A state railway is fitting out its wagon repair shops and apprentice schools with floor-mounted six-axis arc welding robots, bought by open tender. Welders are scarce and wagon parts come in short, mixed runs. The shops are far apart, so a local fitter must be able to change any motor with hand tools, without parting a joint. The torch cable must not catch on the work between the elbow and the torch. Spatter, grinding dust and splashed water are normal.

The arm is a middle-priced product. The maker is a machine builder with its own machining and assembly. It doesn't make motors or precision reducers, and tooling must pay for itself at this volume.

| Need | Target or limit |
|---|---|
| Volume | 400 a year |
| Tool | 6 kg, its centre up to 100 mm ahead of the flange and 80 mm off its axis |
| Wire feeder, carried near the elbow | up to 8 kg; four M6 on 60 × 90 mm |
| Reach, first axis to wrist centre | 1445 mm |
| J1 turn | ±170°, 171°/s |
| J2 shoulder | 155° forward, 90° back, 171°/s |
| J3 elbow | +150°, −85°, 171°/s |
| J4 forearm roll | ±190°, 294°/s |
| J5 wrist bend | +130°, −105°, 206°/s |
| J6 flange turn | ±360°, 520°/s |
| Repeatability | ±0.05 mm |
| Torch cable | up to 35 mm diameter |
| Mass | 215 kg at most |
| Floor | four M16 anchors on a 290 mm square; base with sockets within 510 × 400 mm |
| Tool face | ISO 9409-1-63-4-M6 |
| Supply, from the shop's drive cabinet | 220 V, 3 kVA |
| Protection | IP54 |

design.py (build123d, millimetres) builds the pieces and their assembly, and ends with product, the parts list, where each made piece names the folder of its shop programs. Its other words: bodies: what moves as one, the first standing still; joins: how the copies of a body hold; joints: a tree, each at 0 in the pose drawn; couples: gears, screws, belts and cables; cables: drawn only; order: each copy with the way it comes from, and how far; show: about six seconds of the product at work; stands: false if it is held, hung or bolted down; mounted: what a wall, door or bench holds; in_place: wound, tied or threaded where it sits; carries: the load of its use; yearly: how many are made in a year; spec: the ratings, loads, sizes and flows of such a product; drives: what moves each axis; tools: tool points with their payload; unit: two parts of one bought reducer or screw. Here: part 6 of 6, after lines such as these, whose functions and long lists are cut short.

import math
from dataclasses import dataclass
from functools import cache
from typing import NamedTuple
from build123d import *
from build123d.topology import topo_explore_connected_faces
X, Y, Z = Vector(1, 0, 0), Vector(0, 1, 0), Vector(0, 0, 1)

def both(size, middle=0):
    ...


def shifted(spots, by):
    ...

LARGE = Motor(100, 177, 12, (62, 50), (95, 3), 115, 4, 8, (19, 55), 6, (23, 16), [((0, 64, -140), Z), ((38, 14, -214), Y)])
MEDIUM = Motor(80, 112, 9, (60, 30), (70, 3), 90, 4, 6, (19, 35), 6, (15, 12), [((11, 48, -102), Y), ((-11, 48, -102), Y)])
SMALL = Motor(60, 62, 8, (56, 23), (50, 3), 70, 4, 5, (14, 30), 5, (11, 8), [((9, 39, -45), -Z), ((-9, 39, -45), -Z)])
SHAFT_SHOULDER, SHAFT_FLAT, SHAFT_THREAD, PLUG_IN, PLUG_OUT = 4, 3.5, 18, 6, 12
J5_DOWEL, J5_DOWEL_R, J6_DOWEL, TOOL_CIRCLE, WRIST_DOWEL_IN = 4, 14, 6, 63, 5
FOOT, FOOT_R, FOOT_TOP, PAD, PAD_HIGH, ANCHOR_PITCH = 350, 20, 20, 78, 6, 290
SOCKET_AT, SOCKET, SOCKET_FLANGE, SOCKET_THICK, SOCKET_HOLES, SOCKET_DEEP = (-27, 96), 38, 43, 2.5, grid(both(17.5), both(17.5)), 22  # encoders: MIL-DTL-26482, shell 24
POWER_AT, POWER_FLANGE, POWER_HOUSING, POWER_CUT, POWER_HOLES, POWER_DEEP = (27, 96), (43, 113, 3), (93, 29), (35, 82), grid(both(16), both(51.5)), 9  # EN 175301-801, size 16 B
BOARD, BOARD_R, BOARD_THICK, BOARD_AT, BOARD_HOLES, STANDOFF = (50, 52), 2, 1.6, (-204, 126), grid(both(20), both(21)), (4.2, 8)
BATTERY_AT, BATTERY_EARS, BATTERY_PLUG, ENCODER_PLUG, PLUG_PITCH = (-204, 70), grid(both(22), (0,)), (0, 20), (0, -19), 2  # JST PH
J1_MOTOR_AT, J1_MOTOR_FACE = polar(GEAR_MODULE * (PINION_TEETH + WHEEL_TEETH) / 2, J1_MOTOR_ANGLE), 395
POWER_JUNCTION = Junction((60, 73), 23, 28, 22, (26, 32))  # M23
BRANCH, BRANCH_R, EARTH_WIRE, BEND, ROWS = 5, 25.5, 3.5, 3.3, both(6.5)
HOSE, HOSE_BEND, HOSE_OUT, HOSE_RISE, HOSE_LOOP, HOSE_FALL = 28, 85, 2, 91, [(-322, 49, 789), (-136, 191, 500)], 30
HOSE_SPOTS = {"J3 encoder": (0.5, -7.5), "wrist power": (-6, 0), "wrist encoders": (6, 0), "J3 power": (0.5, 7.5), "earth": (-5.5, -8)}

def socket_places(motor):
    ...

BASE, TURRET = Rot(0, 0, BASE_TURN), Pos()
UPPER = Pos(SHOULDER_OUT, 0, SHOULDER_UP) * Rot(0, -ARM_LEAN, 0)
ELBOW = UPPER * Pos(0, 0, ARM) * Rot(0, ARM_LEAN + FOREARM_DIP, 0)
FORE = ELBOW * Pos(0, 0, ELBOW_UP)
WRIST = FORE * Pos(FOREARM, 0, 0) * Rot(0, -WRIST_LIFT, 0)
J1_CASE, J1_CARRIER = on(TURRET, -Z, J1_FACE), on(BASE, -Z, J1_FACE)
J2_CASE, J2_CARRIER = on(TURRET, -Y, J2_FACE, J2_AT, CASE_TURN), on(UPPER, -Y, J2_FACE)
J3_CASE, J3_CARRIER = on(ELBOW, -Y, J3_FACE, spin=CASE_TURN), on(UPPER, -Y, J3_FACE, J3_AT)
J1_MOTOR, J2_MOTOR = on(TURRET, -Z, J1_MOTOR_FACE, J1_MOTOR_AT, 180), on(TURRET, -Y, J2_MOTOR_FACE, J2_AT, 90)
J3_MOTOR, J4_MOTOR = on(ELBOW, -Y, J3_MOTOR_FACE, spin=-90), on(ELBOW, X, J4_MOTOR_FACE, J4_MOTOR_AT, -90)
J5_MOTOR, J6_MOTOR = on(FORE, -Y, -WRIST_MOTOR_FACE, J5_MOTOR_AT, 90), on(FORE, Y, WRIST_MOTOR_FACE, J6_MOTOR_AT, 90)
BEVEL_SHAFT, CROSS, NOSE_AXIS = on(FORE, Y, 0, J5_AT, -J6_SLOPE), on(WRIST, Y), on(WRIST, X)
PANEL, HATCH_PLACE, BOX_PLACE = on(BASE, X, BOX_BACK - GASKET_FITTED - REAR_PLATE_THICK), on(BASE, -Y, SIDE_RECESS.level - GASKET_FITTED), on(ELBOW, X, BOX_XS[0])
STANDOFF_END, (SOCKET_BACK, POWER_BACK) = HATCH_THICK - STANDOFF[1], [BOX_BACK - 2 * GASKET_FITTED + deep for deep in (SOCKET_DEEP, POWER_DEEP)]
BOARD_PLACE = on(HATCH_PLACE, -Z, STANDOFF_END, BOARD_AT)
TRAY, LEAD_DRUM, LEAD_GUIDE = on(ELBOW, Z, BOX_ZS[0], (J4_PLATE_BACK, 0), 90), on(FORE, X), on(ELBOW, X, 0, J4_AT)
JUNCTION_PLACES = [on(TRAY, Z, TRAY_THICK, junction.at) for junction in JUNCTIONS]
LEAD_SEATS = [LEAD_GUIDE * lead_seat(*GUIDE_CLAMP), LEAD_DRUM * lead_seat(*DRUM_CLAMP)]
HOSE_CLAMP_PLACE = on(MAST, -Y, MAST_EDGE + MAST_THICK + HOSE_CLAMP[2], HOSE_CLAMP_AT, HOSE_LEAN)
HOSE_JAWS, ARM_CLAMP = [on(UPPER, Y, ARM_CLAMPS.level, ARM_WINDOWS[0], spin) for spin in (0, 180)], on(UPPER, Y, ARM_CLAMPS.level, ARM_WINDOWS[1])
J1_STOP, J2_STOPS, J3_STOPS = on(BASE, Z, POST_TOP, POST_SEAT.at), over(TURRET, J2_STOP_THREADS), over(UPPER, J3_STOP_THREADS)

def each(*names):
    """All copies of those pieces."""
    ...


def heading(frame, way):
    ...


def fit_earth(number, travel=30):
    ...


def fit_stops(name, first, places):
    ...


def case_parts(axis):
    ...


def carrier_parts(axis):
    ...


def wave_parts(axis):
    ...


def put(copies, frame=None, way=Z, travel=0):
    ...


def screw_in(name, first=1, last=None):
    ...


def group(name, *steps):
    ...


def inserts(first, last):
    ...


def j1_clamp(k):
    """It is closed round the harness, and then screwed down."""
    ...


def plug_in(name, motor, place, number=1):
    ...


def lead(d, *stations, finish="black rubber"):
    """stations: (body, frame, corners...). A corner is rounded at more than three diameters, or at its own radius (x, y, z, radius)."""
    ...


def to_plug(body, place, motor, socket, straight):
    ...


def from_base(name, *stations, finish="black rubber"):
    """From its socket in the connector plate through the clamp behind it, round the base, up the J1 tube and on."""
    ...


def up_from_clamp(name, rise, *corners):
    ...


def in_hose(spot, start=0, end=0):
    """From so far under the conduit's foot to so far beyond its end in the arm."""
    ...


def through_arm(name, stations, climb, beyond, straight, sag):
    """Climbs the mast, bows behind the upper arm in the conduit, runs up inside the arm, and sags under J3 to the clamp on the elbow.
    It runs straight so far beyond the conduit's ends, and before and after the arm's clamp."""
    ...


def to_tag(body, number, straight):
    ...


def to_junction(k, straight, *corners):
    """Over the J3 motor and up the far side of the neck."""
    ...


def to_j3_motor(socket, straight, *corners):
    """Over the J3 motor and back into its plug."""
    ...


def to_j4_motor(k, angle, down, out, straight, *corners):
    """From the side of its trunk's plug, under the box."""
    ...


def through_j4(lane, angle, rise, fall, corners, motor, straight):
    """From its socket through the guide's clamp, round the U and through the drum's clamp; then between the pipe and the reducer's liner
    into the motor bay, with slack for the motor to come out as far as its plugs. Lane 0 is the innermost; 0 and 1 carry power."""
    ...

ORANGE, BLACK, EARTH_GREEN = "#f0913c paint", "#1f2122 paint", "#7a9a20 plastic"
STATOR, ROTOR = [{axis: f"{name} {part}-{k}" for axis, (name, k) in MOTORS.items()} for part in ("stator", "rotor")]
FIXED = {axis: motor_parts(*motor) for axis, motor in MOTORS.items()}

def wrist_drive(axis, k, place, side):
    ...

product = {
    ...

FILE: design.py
    # The cabinet (220 V three-phase through its transformer, 3 kVA) holds the six drives, the brake relays and the two-channel stop, which cuts the drives and the brake supply.
    # Power socket: 220 V motor phases and earth, 24 V 3 A brake rail. On its 40 A contacts J1 and J2 power (1.5 mm2, 11 A rated, 34 A peak); on its 16 A contacts J3 power (1 mm2, 4.2 A, 13 A peak),
    # wrist power (0.3 mm2: J4 1.6 A, J5 and J6 1.1 A, three times that at peak), the six brakes and their two returns. Each power cable carries its brake pair (0.8, 0.5 and 0.3 A).
    # Earth: a wire from the power socket to a screw of its own in the base, another to one on the upper arm, and one from the wrist power socket to the box's tray, each on bare metal.
    # Each motor has an earth core, and its flange bonds the turret, the elbow or the forearm. The box is bonded to the tray through the J4 motor plate, by screws on bare seats.
    # Encoder socket: 5 V 1.2 A from the drives and a serial pair to each encoder, by the J1, J2 and J3 encoder cables and the wrist encoders' trunk.
    # Battery rail: 3.6 V, 0.3 mA, from the pack through the battery board (a diode and a resistor for each encoder) to the encoder socket's back.
    # The two trunks end in round plugs under the elbow box, and J4's power and encoder branches leave them there; those of J5 and J6 leave their sockets inside the box.
    # No plug is over 26 across, so the tested loom is drawn in from the base, a plug at a time, through the 44 tube and the 46 windows; the conduit is slit and the clamps open.
    # All are torsion-rated robot cable (180 degrees a metre). The loops of J1 to J4 are clamped at both ends.
    # The wrist branches are tied to the guide pipe; the ties are not drawn
    "cables": [
        from_base("J1 power", *up_from_clamp("J1 power", 37, (60, 30, 452), (62, 148, 455), (*shifted([J1_MOTOR_AT], LARGE.sockets[0][0])[0], 470)), ("turret", J1_MOTOR * socket_places(LARGE)[0], (0, 0, PLUG_OUT))),
        from_base("J1 encoder", *up_from_clamp("J1 encoder", 43, (49, 34, 465), (50, 163, 438), (-44, 167, 440)), to_plug("turret", J1_MOTOR, LARGE, 1, 45)),
        from_base("J2 power", *up_from_clamp("J2 power", 32, (68, 40, 438), (116, 80, 450)), ("turret", J2_MOTOR * socket_places(LARGE)[0], (0, 0, PLUG_OUT))),
        from_base("J2 encoder", *up_from_clamp("J2 encoder", 20, (69, 41, 426), (85, 190, 430)), to_plug("turret", J2_MOTOR, LARGE, 1, 30)),
        through_arm("J3 power", to_j3_motor(0, 33, (-31, 107, 34), (91, 108, 52)), climb=(7, (39, 15, 448)), beyond=(9, 30), straight=(33, 126), sag=125),
        through_arm("J3 encoder", to_j3_motor(1, 22, (9, 66, 52), (82, 66, 53)), climb=(11, (13, -20, 449)), beyond=(2, 50), straight=(53, 87), sag=119),
        through_arm("wrist power", to_junction(0, 9, (-1, 78, 58), (78, 78, 52)), climb=(11,), beyond=(13, 37), straight=(40, 99), sag=165),
        through_arm("wrist encoders", to_junction(1, 13, (-14, 93, 53), (112, 92, 52)), climb=(11,), beyond=(28, 46), straight=(48, 114), sag=123),
        lead(HOSE, *in_hose((0, 0)), finish="black plastic"),
        to_j4_motor(0, 72, 27, 11, 36, (32, 71, 96)), to_j4_motor(1, 0, 26, 19, 42, (42, 89, 124)),
        through_j4(0, -66, 13, 10, (263, (257, 32, -95)), J5_MOTOR, 92), through_j4(1, -84, 12, 16, (269, (267, 0, -86), (348, -38, -84)), J6_MOTOR, 79),
        through_j4(2, -102, 23, 17, (262, (277, -5, -50), (258, 42, -79)), J5_MOTOR, 94), through_j4(3, -120, 10, 16, (267, (267, -9, -84), (349, -48, -85)), J6_MOTOR, 91),
        lead(EARTH_WIRE, ("base", BASE, (POWER_BACK, *shifted([(0, 30)], POWER_AT)[0]), (-222, 27, 126), (-213, 0, 114), (-211, -49, 125), (-225, -58, 104)), to_tag("base", 1, 19), finish=EARTH_GREEN),
        from_base("earth", *up_from_clamp("earth", 4, (-7, -15, 458)), *in_hose(HOSE_SPOTS["earth"], 4, 25), ("upper arm", UPPER, (-56, -135, 205)), to_tag("upper arm", 2, 35), finish=EARTH_GREEN),
        lead(EARTH_WIRE, ("elbow", JUNCTION_PLACES[0], (-POWER_JUNCTION.d / 2, 0, 8), (-25, 0, 8), (-28, -37, 4)), to_tag("elbow", 3, 7), finish=EARTH_GREEN),
        *[lead(1.5, ("base", BOARD_PLACE, (x, BOARD_AT[1] - BATTERY_AT[1] - 26, 14), (x, BATTERY_PLUG[1], 14), (x, BATTERY_PLUG[1], BOARD_THICK + 6)), finish=finish) for x, finish in zip(both(PLUG_PITCH / 2), ("red plastic", "black plastic"))],
        lead(4, ("base", BOARD_PLACE, (*ENCODER_PLUG, BOARD_THICK + 6)), ("base", BASE, (BOARD_AT[0], -48, BOARD_AT[1] - ENCODER_PLUG[1]), (-200, -50, 84), (SOCKET_BACK + 12, SOCKET_AT[0] - 4, SOCKET_AT[1] - 15), (SOCKET_BACK, SOCKET_AT[0] - 4, SOCKET_AT[1] - 15)), finish="grey plastic"),
    ],
    # The belts are endless: J4's is hung on its large pulley, and the motor's pulley slides into it; J5's and J6's go on with their large pulleys. The slots tension them
    # The J2 and J3 input gears are screwed to their motors on the bench and come out with them; here they go in with their reducers
    "order": [
        put(["Base-1"]), put(["Cable tube-1"], BASE, Z, 100), put(each("J1 carrier O-ring", "J1 rim O-ring", "J1 port O-ring"), BASE, Z, 220), screw_in("Drain plug"),
        group("J1 reducer", put(case_parts("J1") + carrier_parts("J1") + each("J1 centre gear", "J1 gear bearing inner ring", "J1 gear bearing outer ring")), put(["J1 output seal-1"], J1_CASE, Z, 20), put(["J1 case O-ring-1"], TURRET, Z, 30), put(["J1 wheel-1"], TURRET, Z, 20), screw_in("Wheel screw"),
              put(each("Wheel bearing inner ring", "Wheel bearing outer ring"), TURRET, Z, 20), put(["Dowel-1"], TURRET, -Z, 20)),
        group("turret", put(["Turret-1"]), put(["Cable tube seal-1"], TURRET, -Z, 130), put(["Wheel wave washer-1"], TURRET, -Z, 130), put(["@J1 reducer"], TURRET, -Z, 130), screw_in("J1 case screw")),
        put(["@turret"], TURRET, Z, 220), screw_in("J1 output screw"), put(["Lid gasket-1"], BASE, -Z, 20), put(["Base lid-1"], BASE, -Z, 20), screw_in("Lid screw"), *fit_earth(1),
        screw_in("Grease plug", 1, 2), put(["Cable tube V-ring-1"], TURRET, Z, 30), put(each("Clamp post"), TURRET, Z, 30), put(["Harness mast-1"], TURRET, Z, 200), screw_in("Clamp post screw"),

        j1_clamp(2), put(["@J1 clamp 2"], TURRET, Z, 200), screw_in("Clamp screw", 9, 10), *[put([half], HOSE_CLAMP_PLACE, -Z, 40) for half in each("Conduit clamp")],
        screw_in("Conduit clamp screw"), put(each("Conduit clamp nut"), HOSE_CLAMP_PLACE, -Z, 12),
        group("J1 motor", put(FIXED["J1"] + [ROTOR["J1"]]), put(["J1 pinion-1"], TURRET, -Z, 60), put(["Pinion washer-1"], TURRET, -Z, 10), screw_in("Shaft screw", 1, 1)),
        put(["Large motor O-ring-1"], TURRET, Z, 20), put(["@J1 motor"], TURRET, Z, 100), screw_in("Large motor screw", 1, 4), *plug_in("Large motor", LARGE, J1_MOTOR, 1),
        put(["J1 stop pin-1"], BASE, Z, 130), screw_in("J1 stop screw"), put(["J1 stop block-1"], BASE, Z, 80), screw_in("Stop block screw"), put(["J1 stop sleeve-1"], BASE, Z, 45),
        group("J2 reducer", put(case_parts("J2") + carrier_parts("J2") + ["J2 input gear-1"]), put(["J2 output seal-1"], J2_CASE, Z, 20), put(["J2 case O-ring-1"], TURRET, Y, 50), put(["Dowel-2"], TURRET, -Y, 20)),
        put(["@J2 reducer"], TURRET, -Y, 180), screw_in("J2 case screw"), put(["Large motor O-ring-2"], TURRET, Y, 60),
        put(FIXED["J2"] + [ROTOR["J2"]], TURRET, Y, 120), screw_in("Large motor screw", 5, 8), screw_in("Shaft screw", 2, 2), *plug_in("Large motor", LARGE, J2_MOTOR, 2),
        *fit_stops("Stop", 1, J2_STOPS), put(["Grease nipple-1"], TURRET, Z, 15),
        group("conduit jaw", put(["Conduit jaw-2"]), *inserts(10, 10)),
        group("conduit jaws", put(["Conduit jaw-1"]), *inserts(9, 9), put(["@conduit jaw"], HOSE_JAWS[1], Y, 20), screw_in("Jaw screw", 5, 5), screw_in("Jaw screw", 6, 6)),
        group("arm clamp", put(["Arm cable clamp-1"]), *inserts(5, 6), put(["Trunk jaw-3"], ARM_CLAMP, -Y, 15), screw_in("Jaw screw", 1, 2)),
        group("upper arm", put(["Upper arm-1"]), *fit_earth(2, 75), put(["@conduit jaws"], UPPER, Y, 20), put(["@arm clamp"], UPPER, Y, 20), screw_in("Clamp screw", 3, 6), *fit_stops("J3 stop", 3, J3_STOPS),
              put(each("J2 hub O-ring", "J3 hub O-ring", "Grease port O-ring"), UPPER, Y, 50)),
        put(["@upper arm"], UPPER, -Y, 150), screw_in("J2 hub screw"),
        group("J3 reducer", put(case_parts("J3") + carrier_parts("J3") + ["J3 input gear-1"]), put(["J3 output seal-1"], J3_CASE, Z, 20), put(["J3 case O-ring-1"], ELBOW, Y, 60), put(["Dowel-3"], ELBOW, -Y, 20)),
        group("elbow", put(["Elbow housing-1"]), put(["@J3 reducer"], ELBOW, -Y, 80), screw_in("J3 case screw"), screw_in("Grease plug", 3, 3), put(["Elbow cable clamp-1"], ELBOW, Y, 100), screw_in("Clamp screw", 7, 8),
              *inserts(7, 8), put(["Trunk jaw-4"], ELBOW, -X, 25), screw_in("Jaw screw", 3, 4),
              put(["J3 motor O-ring-1"], ELBOW, Y, 100), put(FIXED["J3"] + [ROTOR["J3"]], ELBOW, Y, 140), screw_in("J3 motor screw"), screw_in("Shaft screw", 3, 3), *plug_in("J3 motor", MEDIUM, J3_MOTOR)),
        put(["@elbow"], UPPER, Y, 250), screw_in("J3 hub screw"), put(each("Hub plug ring"), UPPER, -Y, 20), put(each("Hub plug"), UPPER, -Y, 20),
        group("J6 reducer", put(wave_parts("J6")), put(["Bevel ring-1"], WRIST, -X, 20)),
        group("wrist", put(["Wrist body-1"]), put(["J5 dowel-1"], WRIST, -Y, 15), screw_in("Grease plug", 4, 4), screw_in("Grease plug", 5, 5), put(["Wrist tube seal-1"], WRIST, X, 60), put(["J6 case O-ring-1"], WRIST, X, 20), put(["@J6 reducer"], WRIST, X, 60), screw_in("J6 flange screw")),
        group("bevel cartridge", put(["Trunnion-1"]), put(["Shaft bearing inner ring-2", "Shaft bearing outer ring-2"], WRIST, Y, 20), put(["Bevel shaft-1"], WRIST, Y, 50), put(["Bearing spacer-1"], WRIST, -Y, 40),
              put(["Shaft bearing inner ring-1", "Shaft bearing outer ring-1"], WRIST, -Y, 20), put(["Bevel key-1"], BEVEL_SHAFT, X, 45), put(["Bevel pinion-1"], WRIST, -Y, 15), put(["Bevel washer-1"], WRIST, -Y, 15), screw_in("Bevel screw"),
              put(["Bevel shaft seal-1"], WRIST, Y, 35)),
        group("J4 reducer", put(wave_parts("J4")), put(["J4 dowel-1"], FORE, X, 15)),
        group("forearm", put(["Forearm-1"]), put(["@J4 reducer"], FORE, -X, 30), screw_in("J4 output screw"), put(["@wrist"], FORE, X, 150), put(wave_parts("J5"), FORE, -Y, 60), screw_in("J5 flange screw"), screw_in("J5 output screw"),
              put(["Access plug-1"], FORE, Y, 80), put(["Trunnion O-ring-1"], FORE, Y, 60), put(["@bevel cartridge"], FORE, Y, 70), screw_in("Trunnion screw"), put(each("Fork bearing inner ring", "Fork bearing outer ring"), FORE, Y, 50),
              put(["Fork wave washer-1"], FORE, Y, 50), put(["Fork cap-1"], FORE, Y, 50), screw_in("Fork cap screw"),
              *wrist_drive("J5", 1, J5_MOTOR, -1), *wrist_drive("J6", 2, J6_MOTOR, 1)),
        put(["@forearm"], FORE, X, 100), screw_in("J4 body screw"), put(["J4 pulley-1"], FORE, -X, 30), screw_in("J4 pulley screw"),
        put(["J4 belt gasket-1"], ELBOW, -X, 20), {"put": ["J4 belt-1"], "in_place": "wound"},
        {"put": ["J4 motor plate-1"], "path": [[round(v * travel, 3) for v in heading(ELBOW, way)] for way, travel in ((-X, 35), (Z, 250))]}, screw_in("J4 plate screw"), put(["Box gasket-1"], ELBOW, -X, 20),
        group("tray", put(["Box tray-1"]), put(["Earth nut-1"], TRAY, -Z, 10), put(["Tray gasket-1"], TRAY, Z, 20), put(each("Wrist power socket", "Wrist encoder socket"), TRAY, Z, 20), screw_in("Junction screw"), *fit_earth(3)),
        put(["@tray"], ELBOW, -X, 120), screw_in("Tray screw"), put(["Guide pipe-1"], FORE, -X, 250), put(["Pipe screw-1"], FORE, Z, 55),
        put(["Lead drum-1"], FORE, -X, 100), screw_in("Lead drum screw"), put(["Lead clamp nut-2"], FORE, -X, 35), put(["Lead clamp-2"], LEAD_SEATS[1], Z, 40), screw_in("Lead clamp screw", 2, 2),
        *[{"put": [half], "path": [[round(v * travel, 3) for v in heading(ELBOW, way)] for way, travel in ((side * Y, 18), (-X, 110))]} for side, half in ((-1, "Near lead guide-1"), (1, "Far lead guide-1"))],
        screw_in("Lead guide screw"), put(["Lead clamp nut-1"], ELBOW, -X, 85), put(["Lead clamp-1"], LEAD_SEATS[0], Z, 20), screw_in("Lead clamp screw", 1, 1), put(["Feeder shelf-1"], ELBOW, Z, 30), put(each("Shelf screw"), ELBOW, -X, 125),
        group("elbow box", put(["Elbow box-1"]), put(["Pipe grommet-1"], ELBOW, X, 15), put(["Box plug-1"], ELBOW, -Y, 15)),
        put(["@elbow box"], ELBOW, -X, 120), screw_in("Box screw", 1, 2), screw_in("Box screw", 3, 4),
        group("J4 motor", put(FIXED["J4"] + [ROTOR["J4"]]), put(["J4 motor slide-1"], ELBOW, X, 40), screw_in("J4 motor screw"), put(["J4 motor pulley-1"], ELBOW, X, 30), screw_in("Set screw", 1, 1), *plug_in("J4 motor", SMALL, J4_MOTOR)),
        {"put": ["@J4 motor"], "path": [[round(v * travel, 3) for v in heading(ELBOW, way)] for way, travel in ((-X, 96), (Z, 8), (-X, 28), (Y, 200))]},
        put(each("J4 plate washer"), ELBOW, -X, 110), screw_in("J4 slide screw"), put(["Belt port ring-1"], ELBOW, Y, 30), put(["Belt port plug-1"], ELBOW, Y, 30), put(each("Wrist power plug", "Wrist encoder plug"), TRAY, -Z, 10),
        group("tool flange", put(["Tool flange-1"]), put(["J6 dowel-1"], WRIST, -X, 15), put(["Wrist tube-1"], WRIST, -X, 15)), put(["Tool flange O-ring-1"], WRIST, X, 20), put(["@tool flange"], WRIST, X, 80), screw_in("Tool flange screw"),
        j1_clamp(1),
        group("connector plate", put(["Connector plate-1"]), put(each("Socket gasket", "Power socket gasket"), PANEL, -Z, 10), put(each("Encoder socket", "Power socket"), PANEL, -Z, 35), screw_in("Socket screw"), screw_in("Power socket screw"),
              put(each("Clamp pillar"), PANEL, Z, 15), put(["@J1 clamp 1"], PANEL, Z, 15), screw_in("Clamp screw", 1, 2)),
        put(["Connector gasket-1"], PANEL, -Z, 20), put(["@connector plate"], PANEL, -Z, 130), screw_in("Panel screw"),
        group("battery hatch", put(["Battery hatch-1"]), put(each("Standoff"), HATCH_PLACE, Z, 15), put(each("Battery board", "Battery box"), HATCH_PLACE, -Z, 15), screw_in("Board screw")),
        put(["Hatch gasket-1"], HATCH_PLACE, Z, 20), put(["@battery hatch"], HATCH_PLACE, Z, 40), screw_in("Hatch screw"),
    ],
    "show": [
        {"move": {"J1": -35, "J2": 72, "J3": 48, "J4": 50, "J5": -60, "J6": -120}, "seconds": 1.6},
        {"move": {"J1": 0, "J2": 60, "J3": 32, "J4": 0, "J5": -55, "J6": 60}, "seconds": 1.4, "steady": True},
        {"move": {"J1": 35, "J2": 72, "J3": 48, "J4": -50, "J5": -60, "J6": 250}, "seconds": 1.4, "steady": True},
        {"move": {"J1": 0, "J2": 0, "J3": 0, "J4": 0, "J5": 0, "J6": 0}, "seconds": 1.8},
    ],
    "carries": [{"on": ["Tool flange-1"], "newtons": 60}, {"on": ["Feeder shelf-1"], "newtons": 80}],
    "stands": False,
    "mounted": ["Base-1"],
    "spec": {"grams": 215000, "volts": 220, "watts": 3000, "ip": 54, "mates": [["Base-1", f"holes {ANCHOR_PITCH}"], ["Tool flange-1", f"PCD {TOOL_CIRCLE}"]]},
}
